**Glass panel vacuum lifting manipulator, walk-behind, battery-powered**

**Who and why**
- Glaziers setting heavy panes on building sites, where cranes can't reach. One person drives it and places the glass.
- Sold and serviced by dealers, who work with hand tools and stock 24 V spares.

**Goals**
- Carries 600 kg close to the machine and 300 kg at full reach.
- Holds an upright pane 1.2 m ahead of its front wheels.
- Holds a pane flat overhead at 3.5 m, or upright with its middle at 3 m.
- Picks up panes of 300 kg lying flat, 500 mm above the floor.
- Sets panes ahead or to either side, long side upright or across.
- Corrects the pane sideways over a range of 80 mm while it hangs.
- Grips panes from 1.8 x 1.2 m upward.
- Handles 12 panes a charge, each carried 50 m, with the empty way back.

**Constraints**
- At most 1,050 mm wide with the gripping frame taken off, for site doorways.
- At most 1,600 kg, for trailers and floor slabs.
- Main motors: 24 V, 3.2 kW in all. Charges from a 230 V socket.
- Firm floors up to 1.5 degrees out of level; rain and dust.

**Safety**
- EN 13155, with its building-site rule: two vacuum systems, each able to hold twice the load.
- If power fails, the pane stays held for 5 minutes and can be brought down.

**Business**
- 150 a year.
- Build cost at most €20,000.
- We are a welding and machining shop. There is no budget for moulds or dies, and two fitters assemble each machine.

# The design

**Reaching out without tipping**

The pane ends up directly in front of the machine, so legs reaching forward under it would stand where the glass has to go. I counterbalance it instead. Two front wheels form the tipping line, and one driven, steered wheel stands 1,450 mm behind.

At full reach the pane's middle is 1.63 m ahead of the front axle, so 300 kg asks for 300 x 1.63 = 490 kg m. A 50 mm steel floor plate keeps weight low. Eight 35 mm slabs at the tail add 325 kg at 1.25 m, which is 406 kg m. I estimate that the machine then tips at 485 kg. Without the slabs that falls to (485 x 1.63 - 406) / 1.63 = 236 kg, which is too little.

A fixed arm long enough for the height would hold 600 kg at the same 1.63 m: 980 kg m against the 790 available. It tips. A fork mast gives height but needs a second carriage to reach ahead. So I use a boom that telescopes by 770 mm and swings from -20 to 62 degrees about a pivot 1,255 mm up. Drawn in, 600 kg hangs 0.86 m ahead and asks for 516 kg m.

Level and drawn in, the load takes 600 x 9.81 x 2.17 m = 12.8 kN m. With the boom and frame it is about 16. The lift cylinder has a 63 mm bore and a lever of 454 mm, so it needs 36 kN, or 116 bar. At 160 bar it gives 22.6 kN m. At the bottom and top of the swing the lever is 397 and 308 mm, which gives 19.8 and 15.4 kN m against about 16 and 9.

The inner boom is 120 x 100 x 6 mm tube. Both ratings bend it by about 7 kN m at the mouth of the outer one, or some 90 MPa. It slides on acetal pads, with a roller under the mouth where the force is greatest. Running out at 62 degrees, the telescope cylinder lifts 300 kg of glass and about 200 kg of machine: 500 x 9.81 x 0.88 = 4.3 kN plus friction. It pushes 15 kN at its 120 bar relief, which is set there to protect the long rod from buckling.

**Half a turn at the head**

Flat pick-up, upright setting and overhead work ask for a wide tilt, and I take 180 degrees. A cylinder acting straight on the head's crank would go from one dead centre to the other over that range and have no lever at either end. I put a 270 mm rocker and two curved links between them, which keeps a lever of 33 and 27 mm at the ends. The cylinder has an 85 mm bore. One of 80 mm would give 2.1 kN m at the weaker end against 2.05 asked with friction, and the weight of larger cups would use that up; 85 mm gives 2.4. A bore of 90 mm wouldn't fit: the nose's sides stand 100 mm apart, and the gland already takes 98. With the pane upright I estimate 7.1 kN m available against 3.3 asked. A port relief at 140 bar limits the push, to protect the rod from buckling. The links are wear steel, since the bow is stressed most with the head right back.

Swivel and rotation are moved by hand and locked by sprung pins. The cost aim decides that: two more powered axes would need valves and hoses out to the nose.

The sideways correction could also sit at the nose, but a kilogram there costs nearly a kilogram of payload. Instead the whole chassis slides 100 mm along the front axle. The axle is a 60 mm hardened, hard-chromed shaft in composite bushes. With the shift right out and the pane swivelled to the side, I estimate 930 kg on the wheel that stands 240 mm from its bush: 930 x 9.81 x 0.24 = 2.2 kN m, or 103 MPa.

**Holding the glass**

A 300 mm cup seals on 292 mm, so at -60 kPa it holds 4.0 kN. An upright pane hangs on friction, which I take as 0.5 for dry glass. Four cups would hold 8 kN against a weight of 5.9, a factor of 1.4. Six hold 12 kN, a factor of 2.05, so I use six.

They form two circuits of three, each with its own pump, check valve and 3.8 litre tank. The ladder frame is 60 x 60 x 4 mm tube. Its ends slide out in steps of 95 mm, and the cups move inward on their arms.

**Driving, standing and stopping**

The drive unit and a pallet-truck tiller head are bought complete, which serves both the cost and the dealers' stock. With 600 kg on a slope of 1.5 degrees, and rolling resistance at 2 %, the wheel must push about 900 N. That is 135 N m, against 130 continuous and 350 peak. The excess of 4 % lasts only the 40 s that 50 m take at full speed. The drive wheel then carries about 295 kg, so a friction of 0.5 gives 1.4 kN of grip.

A gas spring lifts the tiller when it is let go, and a switch allows drive only between 20 and 48 degrees of fold.

For high work two side legs swing out to a span of 1,835 mm, with their castors 5 mm off the floor. Stowed, they are turned over and lie along the body. A bought limiter weighs the load from the lift cylinder's pressures and reads the boom's length and angle. Above 20 degrees it allows only 100 kg unless both legs are set.

Two 12 V, 120 Ah batteries feed the 1.2 kW drive motor and the 2 kW hydraulic pack. Oil reaches the head by two steel pipes along the boom and free loops at each end. The vacuum tubes run inside the boom as spirals, which take up the stroke, then through the frame's hollow spindle and a rotary union.

**Making and assembling it**

At 150 a year without dies, nearly everything structural is S355: laser-cut plate and sawn hollow section, welded in jigs. Slabs and floor are flame-cut. Covers are thin rolled or folded sheet. Pivot holes that must line up are reamed after welding, so the plates need no close tolerance beforehand. The headed hinge pins are 42CrMo4, hardened, ground and hard-chromed against rain. Forks have 2.5 mm spare beside each hub for weld and paint, and shims take it up.

The fitters start with the chassis, side shift, axle and wheels. Then come the steering, slabs and legs; the lift cylinder, power pack, vacuum tanks and batteries; the valve and control boxes; the boom, head and frame; and last the tiller and cover. The cover comes off with four screws. A battery then lifts out after two shelf bolts, two strap nuts and its leads.

**Checking against the brief**

- Payload: missed on building sites, where the rule below allows only 260 kg. Otherwise met by calculation for the lift, at both ratings and at both ends of its swing. The grip at 600 kg isn't shown: 2.05 against the standard's 2 rests on an assumed friction, which must be measured. Tipping, and the tilt at the end of its travel, are still to be tested with weights.
- Reach: met, with the cup faces 1.42 m ahead of the tyres against 1.2.
- Height: met, at 3.93 m flat overhead against 3.5, and 3.45 m to the middle of an upright pane against 3.
- Flat pick-up at 500 mm: the height is reached with the boom out, where the cup faces come down to 12 mm, but 300 kg is missed, since the building-site rule allows only 260 kg.
- Ahead, to either side, upright or across: met. The head swivels 90 degrees each way and the frame locks every 45.
- Sideways correction: met, 100 mm in all against 80, 50 to each side of the middle.
- Smallest pane: met. The closed frame is 1,600 x 1,140 mm over its cups, within 1,800 x 1,200.
- Width: met, 927 mm at worst against 1,050, with the shift out and a castor swung outward. The hub caps and their bolts stand 30 mm outside the tyres, and the slabs' tie bars stand out on the right.
- Mass: met, 1,400 kg against 1,600.
- Motors and charging: met, 3.2 kW at 24 V in the two main motors, with an on-board 230 V charger. The two vacuum pumps add 60 W each.
- Floor: the limiter allows 2 degrees. I estimate sideways tipping at 12.8 degrees on the legs and 5.5 with them folded, to be tested.
- Charge: full strokes of lift, telescope and tilt both ways take 157 s at 110 A, or 4.8 Ah, and 100 m of travel takes 1.1. Twelve panes use 71 of 120 Ah. But at 110 A lead-acid gives only some 60 % of its rating, or 72 Ah, so this isn't shown. The maker's capacity at that current is needed, and larger batteries if it is no better; then a test.
- EN 13155 on building sites: missed at 600 kg and, with the load off centre, at 300 kg too. One circuit holds only 1.02 times 600 kg. Since each must hold twice the load, and off centre, I set the limiter to 260 kg there. For 600 kg each circuit needs about 600 / 260 = 2.3 times its present cup area, from larger or more cups; their weight at the nose means that tipping must be worked out again, as must the fit on the smallest pane. The model below still has the six 300 mm cups, and it can't be released until they are changed.
- Power failure: check valves and tanks keep the vacuum, and a pull knob lets the boom down. The 5 minutes are to be tested.
- Rain and dust: sealed charger inlet, gasketed control box and floor drains; to be tested. Wet glass isn't covered: a friction of 0.2 to 0.3 would cut the 260 kg to about 100 to 160. It must be measured, and the cup area and limiter set by it, before release.
- Tooling and labour: no moulds or dies are needed. Two-person assembly and service with hand tools are to be tried on the first machine.
- Cost: not costed, so the €20,000 is open until parts and hours are priced. Stock tube, a bought drive unit and hand-set axes serve it.

The thinnest margin among the cylinders is the tilt at one end of its travel, which is to be tested first: an estimated 2.4 kN m against 2.05 with friction. The added cup area brings about 1.3 x 18 = 23 kg more to the nose, some 3 % of what the tilt turns, and that raises the 2.05 to 2.1.

design.py (build123d, millimetres) builds the pieces and their assembly, and ends with product, the parts list, where each made piece names the folder of its shop programs. Its other words: bodies: what moves as one, the first standing still; joins: how the copies of a body hold; joints: a tree, each at 0 in the pose drawn; stops: copies that meet at the end of a range; loops: pins that close a linkage; couples: gears, screws, belts and cables; rolls: how it runs on the floor; cables: drawn only; order: each copy with the way it comes from, and how far; show: about six seconds of the product at work; along: threaded on before the wire is fixed; carries: the load of its use; yearly: how many are made in a year; spec: the ratings, loads, sizes and flows of such a product; drives: what moves each axis; tools: tool points with their payload; unit: two parts of one bought reducer or screw. Part 1 of 6:

FILE: design.py
"""Walk-behind glazing robot with six vacuum cups, 600 kg.

The origin lies on the floor under the front axle; x runs to the rear, and the valve box is on -y.
Plates are drawn flat on XY, tubes and turned pieces along Z.
"""

import math
from collections import defaultdict, namedtuple
from contextlib import contextmanager

from build123d import *


# ---------------------------------------------------------------- pose
BOOM_ANGLE, BOOM_RANGE = 62, (-20, 62)  # above level
TILT_ANGLE, TILT_RANGE = 24, (-118, 62)  # the head against the boom
TELESCOPE = 770
SIDE_SHIFT = 100

# ---------------------------------------------------------------- threads and standard parts
G14 = 13.157  # pipe thread G1/4
PITCH = {3: 0.5, 4: 0.7, 5: 0.8, 6: 1, 8: 1.25, 10: 1.5, 12: 1.75, 20: 2.5, G14: 1.337}
CLEAR = {3: 3.2, 4: 4.5, 5: 5.5, 6: 6.6, 8: 9, 10: 11, 12: 13.5}
FLATS = {5: 8, 6: 10, 8: 13, 10: 16, 12: 18, 20: 30}
BOLT_HEAD = {6: 4, 8: 5.3, 10: 6.4, 12: 7.5}
NUT_HIGH = {5: 4.7, 8: 6.8, 10: 8.4, 12: 10.8, 20: 18}
BUTTON_HEAD = {3: (5.7, 1.65), 4: (7.6, 2.2), 5: (9.5, 2.75), 6: (10.5, 3.3)}
SUNK_HEAD = {6: 13.44}  # ISO 10642
CLINCH = {5: (6.4, 8.7, 2), 6: (8.7, 11, 4)}  # shank, outside, high
BOLTS = [(6, 12), (6, 20), (8, 12), (8, 16), (8, 20), (8, 25), (8, 45), (10, 25), (12, 20), (12, 25)]
NUT_BOLTS = [(10, 100), (12, 80)]  # these take lock nuts
SCREWS = [(3, 6), (4, 30), (5, 10), (6, 12), (6, 16)]
SHIM_RING = (20.2, 28, 0.5)  # DIN 988; picked in steps of 0.1 to set the hub bearings and the side pads
# DIN 988; picked to leave 0.5
PIVOT_SHIMS = {18: (18.2, 25, 2), 20: (20.2, 28, 2), 30: (30.2, 42, 2), 40: (40.2, 50, 2)}
SIDE_ROOM = 2.5  # beside a hub and at a pin's end, for the tolerance of the fork's plate and tube and for the coat; a shim fills it
RUNNING = 0.05  # off the shaft
SLIDING, CUP_TIGHT = 0.02, 0.04  # a taper bearing's cone slides on its shaft, g6, to be set; its cup is tight in the housing, P7
WELD_GAP = 0.3  # on the diameter of a hole that a bar or tube is welded into
BEAD = 8  # room beside a fillet weld
Pin = namedtuple("Pin", "d head washer thick screw spare")  # spare: its length beyond the fork, so that its bolt never clamps that
PIN_20, PIN_30, PIN_40 = Pin(20, 28, 34, 4, 8, SIDE_ROOM), Pin(30, 40, 48, 5, 10, SIDE_ROOM), Pin(40, 50, 58, 5, 12, SIDE_ROOM)
LINK_PIN = Pin(30, 38, 38, 4, 6, 1)  # its screw is sunk, to pass between the nose's sides
PIN_THREAD = 24
PIN_FLAT, KEEPER, KEEPER_GAP = 1, (10, 24, 8), 0.5  # a flat on the head lies against a welded block, so that the pin can't turn
BUSH_20, BUSH_30, BUSH_40, BUSH_50, BUSH_60 = (20, 23, 25), (30, 34, 20), (40, 44, 40), (50, 55, 20), (60, 65, 40)  # ISO 3547
BUSH_18 = (18, 20, 20)
Taper = namedtuple("Taper", "bore outside wide cone cup roller angle lean apex")
HUB_BEARING = Taper(35, 72, 18.25, 17, 15, 8.7, 13.9, 11.9, -117)  # 30207
STEER_BEARING = Taper(45, 85, 20.75, 19, 16, 9.4, 14.9, 13.1, -130)  # 30209
SEAL_WIDE = 8
RING_NUT, TAB_WASHER = (45, 65, 10), (56, 69, 1.25)  # KM9, M45 x 1.5, and MB9: ring, over its tabs, thick
KEYWAY = (6, 20.1)  # for the tab washer: wide, and its floor from the axis
FINE = 1.5  # pitch of the ring nuts, plungers and panel fittings
SWITCH_D, SWITCH_PITCH, SWITCH_LONG, SWITCH_NUT = 12, 1, 35, (17, 4)  # proximity switches M12 x 1, IEC 60947-5-2
SHOULDER_SCREW = (8, 12, 6, 11)  # ISO 7379: shoulder, its length, thread, its length

# ---------------------------------------------------------------- chassis
WHEELBASE, CLEARANCE, BODY_W = 1450, 150, 635
BODY_FRONT, TAIL_END, TAIL_TOP, TAIL_LOW = 218, 1580, 550, 345
FLOOR_T, SIDE_T, WALL_T = 50, 10, 6
FLOOR_TOP, INSIDE = CLEARANCE + FLOOR_T, BODY_W / 2 - SIDE_T
HEEL = (1305, 1255)  # the boom's pivot
LEAN = 14  # of the mast and the rear wall
MAST, MAST_OVER, CAP_T = (200, 100, 8, 16), 42, 6  # wide, deep, wall, corner
MAST_BOSS = 70


def mast_x(z, back=0):
    """x at the height z on the mast's middle line, or on a line parallel to it further back."""
    return HEEL[0] + (z - HEEL[1]) * math.tan(math.radians(LEAN)) + back / math.cos(math.radians(LEAN))


def wall_x(z):
    return mast_x(z, -MAST[0] / 2)


MAST_LONG = (HEEL[1] - FLOOR_TOP) / math.cos(math.radians(LEAN)) + MAST_OVER
NOSE_Y, NOSE_T = 155, 20
CORNER_RELIEF = 12  # the torch leaves no sharp corner for the nose plates
DRAIN_D, DRAINS = 12, [(460, -200), (460, 200)]  # for the rain that comes in by the cover's slot
FLOOR_END, MAST_FOOT_END = 1075, 1150
FLOOR_HALF = [(60, NOSE_Y), (BODY_FRONT, NOSE_Y), (BODY_FRONT, INSIDE), (1020, INSIDE, 20), (FLOOR_END, 205, 20), (FLOOR_END, 66),
              (FLOOR_END + BEAD, 58), (MAST_FOOT_END, 58, 10)]
ARCH_R, ARCH_CROWN, ARCH_MID = 1500, (1050, 712), 16.5  # the cover's edge; its middle leans forward by ARCH_MID
COVER_T, COVER_BAND, COVER_RISE, COVER_TOP_W = 2, 30, 54, 524
COVER_SLOT = (740, 92)  # for the lift cylinder: front end, width
COVER_SCREWS = [(245, 457), (1028, 696)]
FRONT_WALL_TOP, REAR_WALL_TOP = (468, 519), (530, 577)  # at the side and in the middle; the rear wall's along its slope
REAR_WINDOW = (170, 497, 190, 76)  # y, up the slope, wide, high
LOWERING_KNOB = (120, 410)  # for lowering the boom without power: y and up the slope, on the rear wall's right half
FRONT_WINDOW = (-85, 385, 130, 56)
TAIL_T, TAIL_LID_T = 12, 10
TAIL_W = MAST[1] + 2 * TAIL_T
TAIL_ARCH = [(1105, CLEARANCE), (1205, 303), (1330, TAIL_LOW)]
TAIL_CABLE = (1365, 44)  # x and width of the motor cable's hole
TAIL_HOLE = (16, 518)  # in the tail's end: diameter, height
SLAB_T, SLABS = 35, 4
TIE_BARS, TIE_HOLE = [(1220, 448), (1513, 448)], 20.5
TIE_GRIP = TAIL_W + 2 * SLABS * SLAB_T
TIE_SLEEVE = (40, 9, 200)  # outside, wall, long; it stands out on the right, where more slabs can go
LIFT_FOOT, LIFT_LUG_T, LIFT_BASE = (790, 242), 25, (136, 132, 8)

# ---------------------------------------------------------------- front axle and side shift
TYRE_D, TYRE_W, OVER_TYRES, RIM_D, LUGS = 400, 100, 810, 236, 30
AXLE_Z, TRACK = TYRE_D / 2, OVER_TYRES - TYRE_W
AXLE_D, AXLE_SLIDE, AXLE_COLLAR, AXLE_SHOULDER, AXLE_END = 60, 310, 45, 328, 419.5
AXLE_TUBE = (85, 62, 370)  # outside, bore, long
HUB_D, HUB_BORE, HUB_IN, HUB_LONG, HUB_FLANGE, HUB_FLANGE_T, HUB_FACE = 88, 62, 318, 106, 144, 12, 372
HUB_SEAT = AXLE_SHOULDER - HUB_IN + HUB_BEARING.wide
WHEEL_BOLTS, WHEEL_PCD, DISC_T, AXLE_CAP_T, AXLE_CAP_RECESS = 5, 120, 6, 14, 6
SHIFT_Z, SHIFT_REACH, SHIFT_LUG_T = 320, 26, 12
SHIFT_ARM_Y, SHIFT_ARM_T = 272, 25
GUIDE, GUIDE_D, GUIDE_LONG = (85, 225), 25, 200  # keeps the axle from turning
AXLE_PIN = (12, 100)
NOSE_PLATE = [(BODY_FRONT, CLEARANCE), (BODY_FRONT, 425), (58, 425, 30), (-80, 350, 30), (-80, 140, 50),
              (60, 140, 60), (110, CLEARANCE, 60)]
HOOD = [(BODY_FRONT, 440), (55, 440), (-105, 352), (-105, 250)]
HOOD_BEND = 3
HOOD_SCREWS = [(180, 275), (180, 395)]

# ---------------------------------------------------------------- stabilisers
# A leg is stowed with its castor up. To work, its two ringed pins are pulled and it is turned over: the castor is then 5 off the floor.
LEG_PIVOT, LEG_Z, LEG_REACH, LEG_TAIL, LEG_NOSE, LEG_TUBE = (380, 360.5), 193, 557, 22, 52, (60, 60, 5, 10)
LEG_LUG_T, LEG_LOCK, LEG_CAP_T = 12, 30, 4
LEG_PIN_D, LEG_LOCK_D, LEG_LOCK_HOLE = 20, 16, 16.5  # the leg's lock hole takes up the drilling's tolerance
LEG_SWING, LEG_STOP_OUT = 95, 27  # the stop stands 5 degrees past the working place, which only the lock pin sets
LEG_GRIP = LEG_TUBE[1] + 2 + 2 * LEG_LUG_T
LOCK_D, LOCK_HOLE, STOP_D = 10, 10.5, 12
LEG_ROOT = (49, 110, 5)  # a solid bar in the tube takes both pins: wide, long, corner
# A flag on the leg's tail comes within 2 of a switch in the side plate only when the leg is turned over and swung out
LEG_FLAG, LEG_FLAG_OFF = (12, 19), 20  # square, long; under the leg's middle as it is stowed
LEG_SWITCH = (LEG_PIVOT[0], LEG_Z + LEG_FLAG_OFF)
CASTOR_PLATE, CASTOR_HOLES, CASTOR_PLATE_T, CASTOR_SEAT_T = (100, 85), (80, 60), 5, 8
CASTOR_Y = (OVER_TYRES - CASTOR_PLATE[1]) / 2
CASTOR_D, CASTOR_W, CASTOR_H, CASTOR_TRAIL, CASTOR_SWUNG = 100, 40, 150, 28, 28

# ---------------------------------------------------------------- drive wheel, steering and tiller
DRIVE_D, DRIVE_W, DRIVE_RIM, DRIVE_RATIO = 300, 100, 220, 35
DRIVE_TOP, DRIVE_FLANGE_T, DRIVE_BOLTS = 318, 14, 90
STEER_PLATE_T, STEER_PLATE_R, STEER_STOP, STEER_STOP_D = 15, (76, 100), 88, 16
STEER_HOUSING = (100, 74)  # outside, bore
STEER_CONES = (357, 526)  # heights of the two bearings' backs
STEER_COLLAR, STEER_SPIGOT, POST_D, POST_STEP, POST_TOP, POST_END, POST_SLEEVE = 60, 50, 40, 605, 645, (30, 40), (31, 48)
DRIVE_PILOT = 5  # the spindle's spigot centres the drive unit
SEALS = {"Hub seal": (AXLE_COLLAR, HUB_BEARING.outside), "Lower seal": (STEER_COLLAR, STEER_BEARING.outside),
         "Upper seal": (POST_D, STEER_BEARING.outside)}
POST_KEY, POST_KEY_DEEP = (8, 7, 32), (4, 3.3)  # DIN 6885 A: wide, high, long; its seats in the post and in the bracket
TILLER_PIVOT, TILLER_FOLD = (1502, 737), 60
TILLER_KNEE, TILLER_LONG, TILLER_LEAN, TILLER_TUBE = (1600, 845), 458, 4, (50, 50, 3, 6)
BRACKET_T, TILLER_CHEEK_T, PIVOT_HOLE = 45, 5, 12.2
CRANK_START, CRANK_HOLE = 55, (85, 20)  # from the pivot
TILLER_STOP, FOLD_SECTION, FOLD_SCREWS = 40, (12, 40), 24  # the bar that limits the fold: from the pivot, its section, between its screws
LEDGE, STOP_SCREWS, STOP_TIP = (29, 50, 14), 22, 2  # from, to, thick; the bar lands on the tips of two screws in it
TILLER_LIVE, TILLER_CAM = (20, 48), (22, 31)  # the drive works only between these angles; radii beside the cam and on it
GAS_ROD, GAS_TUBE, GAS_STROKE, GAS_NEWTONS = 8, 18, 60, 500  # the gas spring that lifts the tiller
GAS_LONG, GAS_BODY, GAS_EYE = 2 * GAS_STROKE + 85, GAS_STROKE + 42, (16, 10, 20)  # the eye: across, thick, to its shoulder
GAS_HEAD, GAS_FOOT, GAS_Y, GAS_BOSS = (95, 120), (-8, -52), 42, 16  # on the right cheek and the bracket, from the pivot
HEAD_SPIGOT, HEAD_HIGH, HEAD_WIDE, GRIP_D = (43.8, 50), 240, 380, 32

# ---------------------------------------------------------------- boom: u along it from the heel (forward is minus), w above the pivot
OUTER, INNER, BOOM_W = (160, 120, 6, 12), (120, 100, 6, 12), 190
MOUTH, OUTER_END, OUTER_MITRE = -1240, 104, 41  # the mitre leaves a finger's room to the tiller
BOOM_CHEEK_T = 15
BOOM_GRIP, BOOM_HUB_W = OUTER[1] + 2 * BOOM_CHEEK_T, OUTER[1] - 2 * SIDE_ROOM
HEEL_PLATE = [(-140, 187, 25), (-135, -15, 30), (0, 0, 116), (115, 187, 25)]
LIFT_PIN, LIFT_TIE, LIFT_TIE_D = (-456, -25), (-462, 310), 42
LIFT_PLATE = [(-560, 240, 35), (-560, 100, 35), (*LIFT_PIN, 40), (-417, 140, 35), (-417, 245, 35), (*LIFT_TIE, 36)]
LIFT_SLOT = (-495, BOOM_W, 130, 52)
COLLAR_W, STRAP_T = 52, 10
COLLAR_U = MOUTH + COLLAR_W / 2
ROLLER_W, ROLLER_D, ROLLER_FACE, ROLLER_NOTCH = 100, 60, 92, 64
PAD, PAD_T, PAD_SCREWS, PAD_WEAR = (50, 70), 12.7, 40, 2
PAD_SCREW, PAD_INSERT, PAD_SHIM = 6, (7, 10), 1  # the shims are picked to suit the two tubes
PAD_SLEEVE, PAD_SLEEVE_TIGHT = 16, 0.08  # the tail pads' screws clamp steel sleeves, not the plastic
PUCK, PUCK_T, PUCK_SPIGOT, PUCK_OFF = 32, 3.3, 20, 19
TELE_FOOT = (-142, 45)
CLAMPS, PIPE_D, PIPE_GAP, CLAMP = (COLLAR_U, -83), 12, 40, (46, 70, 16)
PIPE_ENDS = (-1255, -42)
PIPE_Y = -BOOM_GRIP / 2 - CLAMP[2]
SENSOR_SCREWS, WIRE_HIGH = 24, 13  # the length and angle sensor on the right heel plate, and its wire over that plate

# ---------------------------------------------------------------- nose: from the tilt pin, along the boom
TILT_PIN = (-1680, 75)  # with the boom drawn in
INNER_W = BOOM_W - TILT_PIN[1]
INNER_ENDS, INNER_MITRE = (372, 1720), 33
NOSE_CAP_T = 8  # it closes the inner boom between the nose's sides, and keeps it square when the head is swivelled
TAIL_PAD_U, TAIL_PUCK_U = INNER_ENDS[1] - 35, INNER_ENDS[1] - 85
NOSE_CHEEK_T = 10
NOSE_GRIP = INNER[1] + 2 * NOSE_CHEEK_T
NOSE_SPACER, ROCKER_FOOT, TELE_EYE, TILT_FOOT = (102, 20), (254, 40), (476, TELE_FOOT[1] - TILT_PIN[1]), (885, 283)
NOSE_CHEEK = [(0, 0, 45), (*TELE_EYE, 25), (457, 20, -25), (457, 222, -25), (945, 265, 20), (945, 298, 20), (462, 290, 30)]
WIRE_POST, WIRE_POST_D, WIRE_POST_LONG, WIRE_HOLE = (330, INNER_W), 12, 35, 4  # on the right side, for the sensor's wire
ROCKER, ROCKER_R, LINK, LINK_BOW, LINK_W, LINK_T = 270, 34, 385, 74, 56, 20
CRANK = (-28, 102)  # the links' pin on the head; their arm is 33 and 27 at the two ends of the tilt
HEAD_T, HEAD_W, PIVOT_HUB = 10, 68, (50, INNER[1] - 2 * SIDE_ROOM)
LINK_GRIP = HEAD_W + 2 * HEAD_T

# ---------------------------------------------------------------- head, clevis and frame
SWIVEL_U, FACE_U = -224, -476
# With the head right back the links pull 45 kN on each cheek; 33 beyond the hole bear twice that (EN 1993-1-8, pin eyes).
CRANK_TOP = CRANK[1] + PIN_30.d / 2 + 33
HEAD_CHEEK = [(-95, 82, 20), (-95, -42, 2), (-176, -42), (-176, -72, 20), (42, -72, 35), (42, 30, 40), (-5, CRANK_TOP, 36),
              (-52, CRANK_TOP, 36)]
TONGUE_T, TONGUE_ROOT = 50, -32
EAR_T, EAR_R, EAR_HIGH, INDEX_R, INDEX_D, PEG = 12, 100, 103, 75, 12.5, (16, 75)
EAR_GAP = TONGUE_T + 2 * SIDE_ROOM
SWIVEL_GRIP = EAR_GAP + 2 * EAR_T
DISC_D, PLATE_T, TURN_LOCK = 250, 20, 105
PLUNGER = (20, 21, 12, 12)  # thread, its length, pin, travel
LOCK_BRIDGE = (-25, 104)  # its ends, from the plunger; it runs back under the tongue, where the cheeks are held
# The frame runs between turned faces of its hub and the spindle, so that welding leaves its end float alone.
THRUST_T, THRUST_D, THRUST_COLLAR, FRAME_GAP = 2, 80, 4, 2  # the washer, the spindle's collar under it, disc to frame
FRAME_SHIM, FRAME_FLOAT = (50.2, 62, 1), 0.1  # DIN 988; picked from 0.5 to 1.5 in steps of 0.1
CENTRE, CENTRE_T, BACK_T, FRAME_HUB = 400, 8, 6, 100
HUB_WELL = (80, 25)  # takes the ring nut, so that the union stays 24 under the cups' floors
FRAME_TUBE, SLEEVE_TUBE, SLIDER_TUBE = (60, 60, 4, 8), (70, 70, 4, 8), (50, 50, 4, 8)
RAIL_GAP, TIES, SLEEVE_LONG, SLIDER_LONG = 340, (170, 470), 80, 540
SLEEVE_RIM = (82, 6)  # wide, thick
FRAME_LOW, HUB_LOW = PLATE_T + FRAME_GAP, PLATE_T + THRUST_COLLAR + THRUST_T  # heights over the disc's back
RAIL_Z = FRAME_LOW + CENTRE_T + FRAME_TUBE[1] / 2
FRAME_HIGH = RAIL_Z + FRAME_TUBE[1] / 2 + BACK_T
CUP_FACE = SWIVEL_U - EAR_HIGH - FACE_U
SPINDLE_SHOULDER = FRAME_HIGH - HUB_WELL[1] + FRAME_SHIM[2] + FRAME_FLOAT  # the nut is tightened hard on it
NUT_WASHER = (72, 3)
NUT_Z = SPINDLE_SHOULDER + NUT_WASHER[1]
SPINDLE_END, SPINDLE_BORE, SPINDLE_SPIGOT = 89, 18.5, 44
CUP_D, CUP_X, CUP_Y, ARM_LONG = 300, 420, 650, 1000
SLIDER_END = CUP_Y - SLEEVE_TUBE[0] / 2
RAIL_LONG = 2 * (SLIDER_END - BEAD)  # it ends short of the sliders' welds
END_STEP, END_STEPS, END_LOCK, CUP_STEP, CUP_STEPS = 95, 5, 545, 65, 3
CUP_BACK, CUP_BACK_T, CUP_PAD_T, CUP_LUG_T, CUP_PORT = 184, 12, 32, 9.5, 68
CUP_LIP, CUP_HOLLOW = 4, 8  # the sealing land, and how far the vacuum draws the pane in
CUP_SCREWS = [(0, -74), *[(x, y) for x in (-38, 38) for y in (-64, 64)]]
CUP_SPRING, CUP_SPRING_X = (20, 2.5, 19), 55  # outside, wire, fitted length
MANIFOLD, MANIFOLD_BRANCH, TUBE_D = (90, 30, 25), 15, 6
COIL_STEP, BOW_STEP = 30, 15  # degrees from point to point of a spiral tube, and mm along its tails
PANE, PANE_EDGE = (1240, 2320, 20), 14

# ---------------------------------------------------------------- cylinders
Ram = namedtuple("Ram", "bore rod tube closed stroke front pin foot_w eye_w ports")
BOOM_EYE_W, NOSE_EYE_W = OUTER[1] - 2, INNER[1] - 2
LIFT_RAM = Ram(63, 35, 77, 835, 600, 780, 30, 60, BOOM_EYE_W, ((90, 48), (732, 48)))
TELE_RAM = Ram(40, 28, 50, TELE_FOOT[0] - TILT_PIN[0] - TELE_EYE[0], TELESCOPE, 956, 20, BOOM_EYE_W, NOSE_EYE_W, ((62, 72), (935, 33)))
TILT_RAM = Ram(85, 35, 95, 470, 309, 426, 30, NOSE_EYE_W, 25, ((52, 58), (398, 58)))  # its gland just passes between the nose's sides
SHIFT_FOOT, SHIFT_EYE = -NOSE_Y - NOSE_T - SHIFT_REACH, SHIFT_ARM_Y - SHIFT_REACH
SHIFT_RAM = Ram(40, 25, 50, SHIFT_EYE - SHIFT_FOOT - SIDE_SHIFT / 2, SIDE_SHIFT, 340, 20, 25, 25, ((62, 34), (204, 34)))
SHIFT_GRIP = SHIFT_RAM.eye_w + 2 + 2 * SHIFT_LUG_T
FOOT_GRIP = LIFT_RAM.foot_w + 2 + 2 * LIFT_LUG_T
ELBOW_HIGH, PORT_ELBOW, BOX_ELBOW, HOSE_END = 18, 45, 85, 55

# ---------------------------------------------------------------- valve box and control box
BOX_X, BOX_Z, BOX_OUT, BOX_T, BOX_LIP, LID_T = (1085, 1372), (770, 1072), 238, 3, 25, 2
BOX_IN = MAST[1] / 2
BOX_SCREWS = [(mast_x(z) + dx, z) for z in (793, 1045) for dx in (-55, 55)]
BANK_SCREWS = [(mast_x(822) + dx, 822) for dx in (-28, 28)]
LID_SCREWS = [(x, z) for x in (BOX_X[0] + 16, BOX_X[1] - 16) for z in (BOX_Z[0] + 16, sum(BOX_Z) / 2, BOX_Z[1] - 16)]
PORT_BOSS, PORT_FACE = 22, BOX_X[1] + 1  # the valve bank's ports stand through the wall, so that the fittings seal on them
PORT_ROWS, PORT_COLUMNS = (907, 851), (-210, -175, -140, -105)
BOX_PORTS, THROTTLES = [(y, z) for z in PORT_ROWS for y in PORT_COLUMNS], [(y, sum(PORT_ROWS) / 2) for y in PORT_COLUMNS]
THROTTLE_LONG = 34  # short enough for the tiller to pass at full lock
BANK_COILS, BANK_COIL = [(1335, -130), (1335, -180)], (36, 55)  # the two cut-off valves
LEVERS, LEVER_Y, LEVER_Z, LEVER_THROW = (1160, 1200, 1240, 1280), -150, 1015, 12
LEVER_D, LEVER_SEAT, LEVER_RUN, LEVER_BEND, LEVER_TIP = 10, 18, 95, (30, 25), 32
LIMITER_AT, LIMITER, LIMITER_HOLE, LIMITER_DEEP = (1334, -158), (48, 96, 5), (45, 92), 60  # behind the levers, IEC 61554
LEVER_STOP = (LEVER_Y, 1035)  # a second stop button, in the front wall by the levers
BANK_FEED = [(1215, -125), (1215, -160)]  # pressure and return
BOX_HOLE, CAP_HOLE, CAP_HOLE_X = 70, 40, -35
GROMMETS = {"Box grommet": (BOX_HOLE, BOX_T), "Cap grommet": (CAP_HOLE, BOX_T), "Tail grommet": (TAIL_CABLE[1], TAIL_LID_T),
            "Nose grommet": (CAP_HOLE, NOSE_CAP_T)}
PANEL_HOLE, DISPLAY_HOLE, METER_HOLE = 22.3, 31, 52.5
STOP_BUTTON, KEY_SWITCH, GRIP_BUTTON = (1150, 105), (1176, 190), (1215, 105)
LAMPS, DISPLAYS = [(1272, 105), (1322, 105), (1222, 190)], [(1272, 190), (1322, 190)]  # the third lamp is the limiter's
RELEASE_BUTTONS = {-1: (1126, -110), 1: (1126, 190)}  # one on each box, 300 apart for two hands (ISO 13851)
METER = (140, 985)
INLET, EARTH, EARTH_STUD = (190, 900), (1345, 100), (5, 12)  # the charger's inlet, in the front wall
GASKET_T, GASKET_FITTED, GASKET_BAND = 3, 2, 8  # under the control box's lid
CHARGER, CHARGER_SIZE = (1228, 180), (190, 85, 55)
CONTROL_HOLE, FEED_HOLE = (1190, 100), (1210, -142)
BOARD, BOARD_AT, STANDOFF = (200, 130, 1.6), (1230, 925), (4.2, 10)
BOARD_HOLES = [(x, y) for x in (-93, -31, 31, 93) for y in (-44, 44)]
PLUG_ROWS = {56: ["supply", "pump 1", "pump 2", "switch 1", "switch 2", "valve 1", "valve 2", "drive", "contactor", "cut-off", "limiter",
                  "signals"],
             -56: ["key", "stop", "charger", "button 1", "button 2", "grip", "lamp 1", "lamp 2", "lamp 3", "display 1", "display 2",
                   "meter"]}
PLUG_PITCH = 16
PLUGS = {name: (PLUG_PITCH * (k - (len(row) - 1) / 2), y) for y, row in PLUG_ROWS.items() for k, name in enumerate(row)}

# ---------------------------------------------------------------- under the cover: all
BATTERY, BATTERY_AT, POLE_X, POLE_H = (407, 174, 215), (708, 195), 168, 16
BATTERY_ROOM = 3  # on each side, for a case that varies by 2, the cleats' welding and their coat
STRAP_RODS, STRAP_BAR, ROD_LONG, ROD_IN, CLEAT = 100, (30, 8), 260, 16, 12
PACK_X, PACK_FOOT_T, PACK_FEET = 335, 6, [(dx, y) for dx in (-80, 80) for y in (-115, -25)]
PACK_PORTS, PACK_TOP, PACK_POLES = [(-25, -42), (20, -14)], 172, [(20, -205, 185), (20, -150, 215)]
PACK_RETURN = (50, 78, 230)  # in the oil tank's top, for the lowering valve
LOWERING_HIGH, LOWERING_PULL = 30, 35  # that valve's hose sleeve over its seat, and its cable's ferrule from its axis
TANK, TANKS, TANK_FOOT_T, TANK_LID_T, TANK_BOLTS, TANK_PCD = (127, 3, 330), (515, 650), 6, 12, 78, 72
TANK_TOP = FLOOR_TOP + TANK_FOOT_T + TANK[2] + TANK_LID_T
SHELF_SCREWS, SHELF_X, SHELF_Z, SHELF_IN, SHELF_T = [(758, 470), (838, 470)], (648, 948), 500, 112, 4
PUMPS, PUMP_FEET = [(800, -162), (800, -255)], 170
HORN, HORN_FEET, HORN_D, HORN_DEEP, HORN_HIGH = (672, -208), 92, 72, 32, 46
FUSE, FUSE_FEET, CONTACTOR, CONTACTOR_FEET, CONTROLLER, CONTROLLER_FEET = (675, 205), 110, (735, 205), 84, (862, 205), 150
FOOT_T = 4
FUSE_POLES, CONTACTOR_POLES = [(0, 28, 42), (0, -28, 42)], [(0, -15, 92), (0, 15, 92)]
FUSE_TAPS = [(-9, 0, 36), (9, 0, 36)]  # behind the control fuse and the charger's
CONTROLLER_POLES, CONTROLLER_PLUG = [(-45, -40, 72), (-45, 0, 72), (45, -40, 72), (45, -10, 72), (45, 20, 72)], (0, 42, 70)

UP, DOWN = (Align.CENTER, Align.CENTER, Align.MIN), (Align.CENTER, Align.CENTER, Align.MAX)


# ================================================================ sketches and features that many pieces share
def polar(r, angle, centre=(0, 0)):
    return (centre[0] + r * math.cos(math.radians(angle)), centre[1] + r * math.sin(math.radians(angle)))


def heading(a, b):
    return math.degrees(math.atan2(b[1] - a[1], b[0] - a[0]))


def outline(*corners):
    """A polygon; a corner (x, y, r) is rounded."""
    with BuildSketch() as sketch:
        Polygon(*[c[:2] for c in corners], align=None)
        for x, y, r in (c for c in corners if len(c) == 3):
            fillet(sketch.vertices().sort_by_distance((x, y, 0))[0], r)
    return sketch.sketch


def belt(*wheels):
    """The outline that runs anticlockwise round circles (x, y, r); r = 0 is a corner, a negative r a hollow."""
    following = wheels[1:] + wheels[:1]
    normals = [heading(a, b) - math.degrees(math.acos((a[2] - b[2]) / math.dist(a[:2], b[:2]))) for a, b in zip(wheels, following)]
    with BuildSketch() as sketch:
        with BuildLine():
            for k, (a, b) in enumerate(zip(wheels, following)):
                before, after = normals[k - 1], normals[k]
                if a[2]:
                    sweep = (after - before) % 360 if a[2] > 0 else -((before - after) % 360)
                    ThreePointArc(polar(a[2], before, a), polar(a[2], before + sweep / 2, a), polar(a[2], after, a))
                Line(polar(a[2], after, a), polar(b[2], after, b))
        make_face()
    return sketch.sketch


def plate(sketch, thick):
    extrude(sketch, amount=thick, dir=(0, 0, 1))


def turn(profile, mode=Mode.ADD):
    """Revolves a half section of (radius, height) about Z."""
    revolve(Plane.XZ * outline(*profile), Axis.Z, mode=mode)


def box_tube(section, long, start=0):
    wide, deep, wall, corner = section
    with BuildSketch() as sketch:
        RectangleRounded(wide, deep, corner)
        RectangleRounded(wide - 2 * wall, deep - 2 * wall, corner - wall, mode=Mode.SUBTRACT)
    plate(Pos(0, 0, start) * sketch.sketch, long)


def mitre(z, angle, keep):
    """Saws a tube off through its axis at z; a positive angle leaves the cut lower on the +X side."""
    split(bisect_by=Plane((0, 0, z), z_dir=(math.sin(math.radians(angle)), 0, math.cos(math.radians(angle)))), keep=keep)


def block(x, y, z, mode=Mode.ADD):
    with Locations((sum(x) / 2, sum(y) / 2, sum(z) / 2)):
        Box(abs(x[1] - x[0]), abs(y[1] - y[0]), abs(z[1] - z[0]), mode=mode)


def aim(at, way, across=None):
    """A place whose z points along way."""
    return Location(Plane(origin=at, x_dir=across, z_dir=way))


def rod(d, start, end, mode=Mode.ADD):
    with Locations(aim(start, Vector(end) - Vector(start))):
        Cylinder(d / 2, math.dist(start, end), align=UP, mode=mode)


def holes(d, *places):
    """Right through, along each place's z."""
    with Locations(*places):
        Hole(d / 2)


def sink(d, deep, *places):
    with Locations(*places):
        Cylinder(d / 2, deep, align=DOWN, mode=Mode.SUBTRACT)


def blind(d, deep, *places):
    """A drilled hole that ends in the drill's point."""
    sink(d, deep, *places)
    with Locations(*places), Locations((0, 0, -deep)):
        Cone(0, d / 2, 0.3 * d, align=DOWN, mode=Mode.SUBTRACT)


def core(d):
    return round(d - PITCH[d] + 0.01, 1)


def tapped(d, deep, *places):
    blind(core(d), deep + 3 * PITCH[d], *places)
    sink(d, deep, *places)


def countersunk(d, wide, *places):
    holes(CLEAR[d], *places)
    with Locations(*places):
        Cone(0, wide / 2, wide / 2, align=DOWN, mode=Mode.SUBTRACT)


def keyway(start, end):
    """Milled along Z on the +X side, from a round end at start out through the thread's end."""
    wide, floor = KEYWAY
    with BuildSketch(Plane.YZ.offset(floor)) as slot:
        SlotCenterPoint((0, (start + end) / 2), (0, end), wide)
    extrude(slot.sketch, wide, mode=Mode.SUBTRACT)


def hexagon(flats, low, high):
    with BuildSketch() as sketch:
        RegularPolygon(flats / 2, 6, major_radius=False)
    plate(Pos(0, 0, low) * sketch.sketch, high - low)


def ring_profile(bore, outside, long, edge=0.5):
    return [(bore / 2, 0), (outside / 2 - edge, 0), (outside / 2, edge), (outside / 2, long - edge),
            (outside / 2 - edge, long), (bore / 2, long)]


def seat_profile(outside, bore, seat, deep, long, top_deep=None):
    """A sleeve with a bush or bearing seat and its lead-in at each end."""
    half = lambda z: [(outside / 2, 0.5), (outside / 2 - 0.5, 0), (seat / 2 + 0.8, 0), (seat / 2, 0.8), (seat / 2, z), (bore / 2, z)]
    return half(deep) + [(r, long - z) for r, z in reversed(half(top_deep or deep))]


def strip(line, thick, radius):
    """The section of a bent sheet: line is its outside, which turns left at each bend."""
    inner = []
    for k, point in enumerate(line):
        ways = [heading(a, b) for a, b in zip(line[max(k - 1, 0):k + 1], line[max(k - 1, 0) + 1:k + 2])]
        bend = (ways[-1] - ways[0]) % 360
        inner.append(polar(thick / math.cos(math.radians(bend / 2)), ways[0] + bend / 2 + 90, point))
    rounded = lambda points, r: [points[0], *[(*p, r) for p in points[1:-1]], points[-1]]
    return outline(*rounded(line, radius + thick), *rounded(inner, radius)[::-1])


# ================================================================ chassis
ARCH_CENTRE = (ARCH_CROWN[0], ARCH_CROWN[1] - ARCH_R)
TOP_CENTRE = polar(COVER_RISE, 90 + ARCH_MID, ARCH_CENTRE)
ROD_HOLES = [(BATTERY_AT[0], side * BATTERY_AT[1] + dy) for side in (-1, 1) for dy in (-STRAP_RODS, STRAP_RODS)]
PACK_HOLES = [(PACK_X + dx, y) for dx, y in PACK_FEET]
TANK_HOLES = [(x, y) for x in TANKS for y in (-TANK_BOLTS, TANK_BOLTS)]
FLOOR_HOLES, FLOOR_THREAD = ROD_HOLES + PACK_HOLES + TANK_HOLES, 18


def arch_z(x, r, centre=ARCH_CENTRE):
    return centre[1] + math.sqrt(r**2 - (x - centre[0]) ** 2)


def arch_ends(r, centre=ARCH_CENTRE):
    """Where an arch meets the body's front and its leaning rear."""
    rear = wall_x(centre[1] + r)
    return (BODY_FRONT, arch_z(BODY_FRONT, r, centre)), (rear, arch_z(rear, r, centre))


def make_floor_plate():
    with BuildPart() as part:
        plate(outline(*FLOOR_HALF, *[(c[0], -c[1], *c[2:]) for c in reversed(FLOOR_HALF)]), FLOOR_T)
        holes(CORNER_RELIEF, (BODY_FRONT, -NOSE_Y), (BODY_FRONT, NOSE_Y))
        holes(DRAIN_D, *DRAINS)
        tapped(8, FLOOR_THREAD, *[(x, y, FLOOR_T) for x, y in FLOOR_HOLES])
    return part.part


def make_side_plate():
    front, rear = arch_ends(ARCH_R - 2)
    with BuildPart() as part:
        with BuildSketch():
            with BuildLine():
                Polyline(front, (BODY_FRONT, CLEARANCE), (wall_x(CLEARANCE), CLEARANCE), rear)
                RadiusArc(front, rear, ARCH_R - 2)
            make_face()
        extrude(amount=SIDE_T)
        holes(6, *COVER_SCREWS)
        holes(CLEAR[6], *SHELF_SCREWS)
        holes(SWITCH_D, LEG_SWITCH)
    return part.part


def wall_outline(low, shoulder, top):
    return outline((-INSIDE, low), (INSIDE, low), (INSIDE, shoulder), (COVER_TOP_W / 2, top), (-COVER_TOP_W / 2, top), (-INSIDE, shoulder))


def make_front_wall():
    with BuildPart() as part:
        plate(wall_outline(FLOOR_TOP, *FRONT_WALL_TOP), SIDE_T)
        with BuildSketch(), Locations(FRONT_WINDOW[:2]):
            SlotOverall(*FRONT_WINDOW[2:])
        extrude(amount=SIDE_T, mode=Mode.SUBTRACT)
    return part.part


def make_rear_wall():
    y, up, wide, high = REAR_WINDOW
    with BuildPart() as part:
        plate(wall_outline(0, *REAR_WALL_TOP), WALL_T)
        with BuildSketch(), Locations((-y, up), (y, up)):
            RectangleRounded(wide, high, 25)
        extrude(amount=WALL_T, mode=Mode.SUBTRACT)
        holes(PANEL_HOLE, (-LOWERING_KNOB[0], LOWERING_KNOB[1]))
    return part.part


MAST_PLACE = Pos(mast_x(FLOOR_TOP), 0, FLOOR_TOP) * Rot(0, LEAN, 0)


def on_mast(x, z, side):
    return MAST_PLACE.inverse() * aim((x, side * BOX_IN, z), (0, side, 0))


def make_mast():
    with BuildPart() as part:
        box_tube(MAST, MAST_LONG + 50, -50)
        mitre(0, -LEAN, Keep.TOP)
        holes(MAST_BOSS + WELD_GAP, aim((0, 0, MAST_LONG - MAST_OVER), (0, 1, 0)))
        sink(8, MAST[2], *[on_mast(x, z, side) for x, z in BOX_SCREWS for side in (-1, 1)], *[on_mast(x, z, -1) for x, z in BANK_SCREWS])
    return part.part


MAST_BOSS_PROFILE = seat_profile(MAST_BOSS, BUSH_40[0] + 2, BUSH_40[1], BUSH_40[2], BOOM_HUB_W)


def make_mast_boss():
    with BuildPart() as part:
        turn(MAST_BOSS_PROFILE)
    return part.part


def make_mast_cap():
    with BuildPart() as part:
        with BuildSketch():
            RectangleRounded(MAST[0] - MAST[2], MAST[1] - MAST[2], MAST[3] - MAST[2] / 2)
        extrude(amount=CAP_T)
    return part.part


def tail_outline(top, end, gap, floor_end):
    """gap is left to the rear wall and to the floor plate."""
    low = FLOOR_TOP + gap
    with BuildSketch() as sketch:
        with BuildLine():
            Polyline(TAIL_ARCH[-1], (end, TAIL_LOW), (end, top), (wall_x(top) + gap, top),
                     (wall_x(CLEARANCE) + gap, CLEARANCE), TAIL_ARCH[0])
            ThreePointArc(*TAIL_ARCH)
        make_face()
        Rectangle(floor_end + gap, low, align=Align.MIN, mode=Mode.SUBTRACT)
    return sketch.sketch


def make_tail_plate():
    with BuildPart() as part:
        plate(tail_outline(TAIL_TOP - TAIL_LID_T, TAIL_END - TAIL_LID_T, 0, MAST_FOOT_END), TAIL_T)
        holes(TIE_HOLE, *TIE_BARS)
    return part.part


def make_tail_top():
    front = mast_x(TAIL_TOP, MAST[0] / 2)
    with BuildPart() as part:
        plate(outline((front, -TAIL_W / 2), (TAIL_END, -TAIL_W / 2), (TAIL_END, TAIL_W / 2), (front, TAIL_W / 2)), TAIL_LID_T)
        holes(STEER_HOUSING[0] + WELD_GAP, (WHEELBASE, 0))
        holes(TAIL_CABLE[1], (TAIL_CABLE[0], 0))
    return part.part


TAIL_MIDDLE = (TAIL_TOP - TAIL_LID_T + TAIL_LOW) / 2


def make_tail_end():
    with BuildPart() as part:
        Box(TAIL_W, TAIL_TOP - TAIL_LID_T - TAIL_LOW, TAIL_LID_T, align=UP)
        holes(TAIL_HOLE[0], (0, TAIL_HOLE[1] - TAIL_MIDDLE))
    return part.part


def make_tail_floor():  # carries the steering stop
    with BuildPart() as part:
        block((STEER_HOUSING[0] / 2 + 10, TAIL_END - TAIL_LID_T - WHEELBASE), (-MAST[1] / 2, MAST[1] / 2), (0, TAIL_LID_T))
        holes(STEER_STOP_D + WELD_GAP, (STEER_STOP, 0))
    return part.part


STEER_STOP_LONG = 32


def round_bar(d, long):
    with BuildPart() as part:
        Cylinder(d / 2, long, align=UP)
    return part.part


def make_steering_stop():
    return round_bar(STEER_STOP_D, STEER_STOP_LONG)


def make_counterweight():
    with BuildPart() as part:
        plate(tail_outline(TAIL_TOP, TAIL_END, BEAD, FLOOR_END), SLAB_T)
        holes(TIE_HOLE, *TIE_BARS)
    return part.part


TIE_LONG, TIE_THREAD = TIE_GRIP + TIE_SLEEVE[2] + 30, 40
TIE_PROFILE = [(0, 0), (PIN_20.d / 2 - 1, 0), (PIN_20.d / 2, 1), (PIN_20.d / 2, TIE_LONG - 2), (PIN_20.d / 2 - 2, TIE_LONG), (0, TIE_LONG)]


def make_tie_bar():
    with BuildPart() as part:
        turn(TIE_PROFILE)
        tapped(PIN_40.screw, PIN_THREAD, Rot(180, 0, 0))
    return part.part


def make_tie_sleeve():
    return round_tube(*TIE_SLEEVE)


def make_lift_base():  # its lugs are reamed in line on the bench, before it goes into the chassis
    with BuildPart() as part:
        with BuildSketch():
            RectangleRounded(*LIFT_BASE[:2], 5)
        extrude(amount=LIFT_BASE[2])
    return part.part


def make_lift_lug():
    high = LIFT_FOOT[1] - FLOOR_TOP - LIFT_BASE[2]
    with BuildPart() as part:
        plate(belt((-62, -high, 0), (62, -high, 0), (0, 0, 36)), LIFT_LUG_T)
        holes(PIN_30.d, (0, 0))
    return part.part


def make_nose_plate():
    with BuildPart() as part:
        plate(outline(*NOSE_PLATE), NOSE_T)
        holes(AXLE_TUBE[0] + WELD_GAP, (0, AXLE_Z))
        holes(GUIDE_D + 1.5, GUIDE)
        holes(6, *HOOD_SCREWS)
        with BuildSketch(), Locations((0, SHIFT_Z)):
            SlotOverall(SHIFT_RAM.tube + 30, SHIFT_RAM.tube + 6, rotation=90)
        extrude(amount=NOSE_T, mode=Mode.SUBTRACT)
    return part.part


AXLE_TUBE_PROFILE = seat_profile(*AXLE_TUBE[:2], *BUSH_60[1:], AXLE_TUBE[2])


def make_axle_tube():
    with BuildPart() as part:
        turn(AXLE_TUBE_PROFILE)
    return part.part


def make_shift_lug():
    with BuildPart() as part:
        plate(belt((-45, -SHIFT_REACH, 0), (45, -SHIFT_REACH, 0), (45, 10 - SHIFT_REACH, 0), (0, 0, 22), (-45, 10 - SHIFT_REACH, 0)),
              SHIFT_LUG_T)
        holes(PIN_20.d, (0, 0))
    return part.part


# ================================================================ covers
def make_cover_band():
    (top_front, top_rear), (low_front, low_rear) = arch_ends(ARCH_R), arch_ends(ARCH_R - COVER_BAND)
    with BuildPart() as part:
        with BuildSketch():
            with BuildLine():
                RadiusArc(top_front, top_rear, ARCH_R)
                Line(top_rear, low_rear)
                RadiusArc(low_front, low_rear, ARCH_R - COVER_BAND)
                Line(low_front, top_front)
            make_face()
        extrude(amount=COVER_T)
        holes(CLEAR[6], *COVER_SCREWS)
    return part.part


TOP_ANGLES = [heading(TOP_CENTRE, end) for end in arch_ends(ARCH_R, TOP_CENTRE)]


def make_cover_top():
    front, rear = TOP_ANGLES
    with BuildPart() as part:
        with BuildSketch(Plane.XZ):
            with BuildLine():
                for r in (ARCH_R, ARCH_R + COVER_T):
                    CenterArc(TOP_CENTRE, r, rear, front - rear)
                for angle in TOP_ANGLES:
                    Line(polar(ARCH_R, angle, TOP_CENTRE), polar(ARCH_R + COVER_T, angle, TOP_CENTRE))
            make_face()
        extrude(amount=COVER_TOP_W / 2, both=True)
        start = (COVER_SLOT[0], arch_z(COVER_SLOT[0], ARCH_R, TOP_CENTRE))
        x, z = polar(1, heading(TOP_CENTRE, start))
        with BuildSketch(Plane((start[0], 0, start[1]), (z, 0, -x), (x, 0, z))):
            RectangleRounded(500, COVER_SLOT[1], 10, align=(Align.MIN, Align.CENTER))
        extrude(amount=100, both=True, mode=Mode.SUBTRACT)
    return part.part


# The chamfer between band and top is a strip rolled on the slant, with its middle at the origin.
CHAMFER_IN = BODY_W / 2 - COVER_TOP_W / 2
CHAMFER_SLOPE = math.degrees(math.atan2(COVER_RISE, CHAMFER_IN))
CHAMFER_R = 0.993 * ARCH_R / math.cos(math.radians(CHAMFER_SLOPE))  # the slant flattens the arch a little
CHAMFER_GAP = 0.15


def chamfer_place(side):
    x, z = polar(ARCH_R, 90 + ARCH_MID, ARCH_CENTRE)
    return Pos(x, side * BODY_W / 2, z) * Rot(0, -ARCH_MID, 0) * Rot(0, 0, 90 + 90 * side) * Rot(CHAMFER_SLOPE, 0, 0)


def chamfer_skin(side):
    """Its inside face, rolled about Y and trimmed to the band, the top, the front wall and the rear wall."""
    arc = Plane.XZ * Edge.make_circle(CHAMFER_R, start_angle=70, end_angle=110).moved(Pos(0, -CHAMFER_R))
    skin = Face.extrude(arc.moved(Pos(0, -200, 0)), (0, 400, 0))
    forward = polar(1, 180 - LEAN)
    for point, keep in (((0, side * (BODY_W / 2 - CHAMFER_GAP), 0), (0, -side, 0)),
                        ((0, side * (COVER_TOP_W / 2 + CHAMFER_GAP), 0), (0, side, 0)),
                        ((BODY_FRONT, 0, 0), (1, 0, 0)), ((wall_x(0), 0, 0), (forward[0], 0, forward[1]))):
        skin = skin.split(Plane(chamfer_place(side).inverse() * aim(point, keep)))
    return skin


def cover_chamfer(side):
    with BuildPart() as part:
        thicken(chamfer_skin(side), COVER_T, normal_override=(0, 0, 1))
    return part.part


def make_left_chamfer():
    return cover_chamfer(-1)


def make_right_chamfer():
    return cover_chamfer(1)


def make_nose_hood():
    with BuildPart() as part:
        plate(strip(HOOD, COVER_T, HOOD_BEND), 2 * (NOSE_Y + NOSE_T))
    return part.part


def make_nose_cheek():
    low = HOOD[-1][1]
    with BuildPart() as part:
        plate(outline(HOOD[0], *[(*p, HOOD_BEND + COVER_T) for p in HOOD[1:3]], HOOD[3], (-48, low), (-48, 358, 12), (48, 358, 12),
                      (48, low), (BODY_FRONT, low)), COVER_T)
        holes(CLEAR[6], *HOOD_SCREWS)
    return part.part


# ================================================================ front axle
AXLE_JOURNAL = AXLE_D - RUNNING  # f7, ground

AXLE_HALF = [(AXLE_JOURNAL / 2, AXLE_SLIDE - 2), (AXLE_D / 2 - 2, AXLE_SLIDE), (AXLE_COLLAR / 2, AXLE_SLIDE),
             (AXLE_COLLAR / 2, AXLE_SHOULDER - 1), (AXLE_COLLAR / 2 - 1, AXLE_SHOULDER),
             ((HUB_BEARING.bore - SLIDING) / 2, AXLE_SHOULDER), ((HUB_BEARING.bore - SLIDING) / 2, AXLE_END - 1),
             (HUB_BEARING.bore / 2 - 1, AXLE_END), (0, AXLE_END)]
AXLE_PROFILE = [(r, -z) for r, z in reversed(AXLE_HALF)] + AXLE_HALF
AXLE_PIN_Y = SHIFT_ARM_Y + SHIFT_ARM_T / 2


def make_axle():
    with BuildPart() as part:
        turn(AXLE_PROFILE)
        tapped(12, PIN_THREAD, (0, 0, AXLE_END), aim((0, 0, -AXLE_END), (0, 0, -1)))
        holes(AXLE_PIN[0], aim((0, 0, -AXLE_PIN_Y), (1, 0, 0)))
    return part.part


ARM_BOSS, PUNCH_HOLE = 50, 8
ARM_BORE = AXLE_D  # H7: the cylinder pushes above the axle, and the bore keeps the arm from rocking
ARM_CLAMPS = [(x, AXLE_Z + 60) for x in (-30, 30)]  # tooling holes, by which it is held to be bored


def make_shift_arm(bore=ARM_BORE):
    with BuildPart() as part:
        plate(belt((0, AXLE_Z, ARM_BOSS), (*GUIDE, 33), (40, SHIFT_Z + 22, 12), (-40, SHIFT_Z + 22, 12), (-ARM_BOSS - 3, AXLE_Z + 90, 0),
                   (-ARM_BOSS, AXLE_Z + 25, 0)), SHIFT_ARM_T)
        holes(bore, (0, AXLE_Z))
        holes(GUIDE_D + WELD_GAP, GUIDE)
        holes(CLEAR[6], *ARM_CLAMPS)
        blind(AXLE_PIN[0], AXLE_PIN[1] + 2, aim((-ARM_BOSS, AXLE_Z, SHIFT_ARM_T / 2), (-1, 0, 0)))
        holes(PUNCH_HOLE, aim((0, AXLE_Z, SHIFT_ARM_T / 2), (1, 0, 0)))  # to drive the pin out
    return part.part


def make_guide_rod():
    return round_bar(GUIDE_D, GUIDE_LONG)


HUB_FLANGE_Z = HUB_FACE - HUB_IN
HUB_SLEEVE = seat_profile(HUB_D, HUB_BORE, HUB_BEARING.outside - CUP_TIGHT, HUB_SEAT, HUB_LONG)
HUB_PROFILE = HUB_SLEEVE + [(HUB_D / 2, HUB_FLANGE_Z), (HUB_FLANGE / 2, HUB_FLANGE_Z), (HUB_FLANGE / 2, HUB_FLANGE_Z - HUB_FLANGE_T),
                            (HUB_D / 2, HUB_FLANGE_Z - HUB_FLANGE_T)]
WHEEL_HOLES = [polar(WHEEL_PCD / 2, 90 + 360 * (k + 0.5) / WHEEL_BOLTS) for k in range(WHEEL_BOLTS)]


def make_hub():
    with BuildPart() as part:
        turn(HUB_PROFILE)
        holes(12, *WHEEL_HOLES)
    return part.part


AXLE_CAP_PROFILE = [(HUB_BEARING.bore / 2 + 0.5, 0), *ring_profile(CLEAR[12], AXLE_COLLAR, AXLE_CAP_T, 1)[1:],
                    (CLEAR[12] / 2, AXLE_CAP_RECESS), (HUB_BEARING.bore / 2, AXLE_CAP_RECESS), (HUB_BEARING.bore / 2, 0.5)]


def make_axle_cap():  # centred on the axle's end, since the outer seal runs on it
    with BuildPart() as part:
        turn(AXLE_CAP_PROFILE)
    return part.part


# ================================================================ stabilisers
LEG_STOP = polar((LEG_TUBE[0] + STOP_D) / 2, LEG_SWING + 90, polar(LEG_STOP_OUT, LEG_SWING))


def make_leg_lug():
    back, out = BODY_W / 2 - LEG_PIVOT[1], OVER_TYRES / 2 - LEG_PIVOT[1]
    with BuildPart() as part:
        plate(outline((-80, back), (80, back), (80, back + 12), (35, out, 20), (-55, out, 20), (-80, back + 12)), LEG_LUG_T)
        holes(LEG_PIN_D, (0, 0))
        holes(LEG_LOCK_D, (LEG_LOCK, 0), (0, LEG_LOCK))
        holes(STOP_D + WELD_GAP, LEG_STOP)
    return part.part


def make_leg_stop():
    return round_bar(STOP_D, LEG_GRIP)


LEG_HOLES = [(LEG_PIN_D, aim((0, LEG_TUBE[1] / 2, 0), (0, 1, 0))), (LEG_LOCK_HOLE, aim((0, LEG_TUBE[1] / 2, LEG_LOCK), (0, 1, 0)))]


def make_leg():
    with BuildPart() as part:
        box_tube(LEG_TUBE, LEG_TAIL + LEG_REACH + LEG_NOSE, -LEG_TAIL)
        for d, place in LEG_HOLES:
            holes(d, place)
    return part.part


def make_leg_root():
    wide, long, corner = LEG_ROOT
    with BuildPart() as part:
        with BuildSketch(Plane.XY.offset(-LEG_TAIL)):
            RectangleRounded(wide, wide, corner)
        extrude(amount=long)
        for d, place in LEG_HOLES:
            holes(d, place)
    return part.part


def make_leg_flag():
    with BuildPart() as part:
        Box(LEG_FLAG[0], *LEG_FLAG, align=UP)
    return part.part


def make_leg_cap():
    with BuildPart() as part:
        with BuildSketch():
            RectangleRounded(*LEG_TUBE[:2], LEG_TUBE[3])
        extrude(amount=LEG_CAP_T)
    return part.part


CASTOR_BOLTS = [(sx * CASTOR_HOLES[0] / 2, sy * CASTOR_HOLES[1] / 2) for sx in (-1, 1) for sy in (-1, 1)]


def make_castor_seat():
    with BuildPart() as part:
        with BuildSketch():
            RectangleRounded(*CASTOR_PLATE, 8)
        extrude(amount=CASTOR_SEAT_T)
        holes(8, *CASTOR_BOLTS)
    return part.part


# ================================================================ steering and tiller
STEER_LONG = TAIL_TOP - TAIL_LOW
STEER_SEATS = (STEER_CONES[0] + STEER_BEARING.wide - TAIL_LOW, TAIL_TOP - STEER_CONES[1] + STEER_BEARING.wide)
STEER_SEAT = STEER_BEARING.outside - CUP_TIGHT
STEER_HOUSING_PROFILE = seat_profile(*STEER_HOUSING, STEER_SEAT, STEER_SEATS[0], STEER_LONG, STEER_SEATS[1])


def make_steering_housing():
    with BuildPart() as part:
        turn(STEER_HOUSING_PROFILE)
    return part.part


STEER_THREAD = (STEER_CONES[1] - 3, STEER_CONES[1] + RING_NUT[2] + 4)
STEER_JOURNAL = STEER_BEARING.bore - SLIDING
STEER_RELIEF = (STEER_BEARING.bore - 1, STEER_CONES[0] + STEER_BEARING.cone + 4, STEER_CONES[1] - STEER_BEARING.cone - 4)  # d, from, to
STEER_KEYWAY = (STEER_CONES[1], STEER_THREAD[1])
SPINDLE_FOOT, SPINDLE_TOP = DRIVE_TOP - DRIVE_PILOT, POST_TOP + POST_END[1]
STEER_SPINDLE_PROFILE = [
    (0, SPINDLE_FOOT), (STEER_SPIGOT / 2 - 1, SPINDLE_FOOT), (STEER_SPIGOT / 2, SPINDLE_FOOT + 1),
    (STEER_SPIGOT / 2, DRIVE_TOP + STEER_PLATE_T), (STEER_COLLAR / 2, DRIVE_TOP + STEER_PLATE_T),
    (STEER_COLLAR / 2, STEER_CONES[0] - 1), (STEER_COLLAR / 2 - 1, STEER_CONES[0]), (STEER_JOURNAL / 2, STEER_CONES[0]),
    (STEER_JOURNAL / 2, STEER_RELIEF[1] - 2), (STEER_RELIEF[0] / 2, STEER_RELIEF[1]), (STEER_RELIEF[0] / 2, STEER_RELIEF[2]),
    (STEER_JOURNAL / 2, STEER_RELIEF[2] + 2), (STEER_JOURNAL / 2, STEER_THREAD[1] - 1.5), (POST_D / 2, STEER_THREAD[1]),
    (POST_D / 2, POST_STEP - 1), (POST_D / 2 - 1, POST_STEP), (POST_END[0] / 2 - 0.02, POST_STEP),
    (POST_END[0] / 2 - 0.02, SPINDLE_TOP - 1), (POST_END[0] / 2 - 1, SPINDLE_TOP), (0, SPINDLE_TOP)]
POST_THREAD, POST_KEY_TOP = 13, POST_END[0] / 2 + POST_KEY_DEEP[1]
POST_KEY_SEAT = aim((POST_END[0] / 2 - POST_KEY_DEEP[0], 0, (POST_TOP + SPINDLE_TOP) / 2), (1, 0, 0), (0, 0, 1))


def make_steering_spindle():
    with BuildPart() as part:
        turn(STEER_SPINDLE_PROFILE)
        keyway(*STEER_KEYWAY)
        tapped(8, POST_THREAD, (0, 0, SPINDLE_TOP))
        with BuildSketch(POST_KEY_SEAT):
            SlotOverall(POST_KEY[2], POST_KEY[0])
        extrude(amount=POST_KEY[1], mode=Mode.SUBTRACT)
    return part.part


POST_SLEEVE_PROFILE = ring_profile(*POST_SLEEVE, POST_TOP - POST_STEP, 1)


def make_post_sleeve():
    with BuildPart() as part:
        turn(POST_SLEEVE_PROFILE)
    return part.part


DRIVE_HOLES = [(sx * DRIVE_BOLTS / 2, sy * DRIVE_BOLTS / 2) for sx in (-1, 1) for sy in (-1, 1)]


def make_steering_plate():  # its two steps meet the stop at a quarter turn each way
    with BuildPart() as part:
        with BuildSketch():
            Circle(STEER_PLATE_R[1])
            split(bisect_by=Plane.YZ.offset(-STEER_STOP_D / 2), keep=Keep.BOTTOM)
            Circle(STEER_PLATE_R[0])
        extrude(amount=STEER_PLATE_T)
        holes(STEER_SPIGOT + WELD_GAP, (0, 0))
        holes(CLEAR[10], *DRIVE_HOLES)
    return part.part


BRACKET_TOP, BRACKET_POST = SPINDLE_TOP + 0.5, WHEELBASE - TILLER_PIVOT[0]
FOLD_BAR = 52  # the bar's bearing from the pivot with the tiller upright
FOLD_HOLES = [polar(side * FOLD_SCREWS / 2, FOLD_BAR + 90, polar(TILLER_STOP, FOLD_BAR)) for side in (-1, 1)]
FOLD_THREAD = 13
UPRIGHT, FOLDED = FOLD_BAR, FOLD_BAR - TILLER_FOLD


def beside(r, bearing, off):
    """r from the pivot on a bearing, and off to the left of that line."""
    return polar(off, bearing + 90, polar(r, bearing))


LEDGE_TOP = -FOLD_SECTION[1] / 2 - STOP_TIP
LEDGE_HOLES = [aim((*beside(TILLER_STOP, FOLDED, LEDGE_TOP - LEDGE[2]), (BRACKET_T + side * STOP_SCREWS) / 2), (*polar(1, FOLDED - 90), 0))
               for side in (-1, 1)]
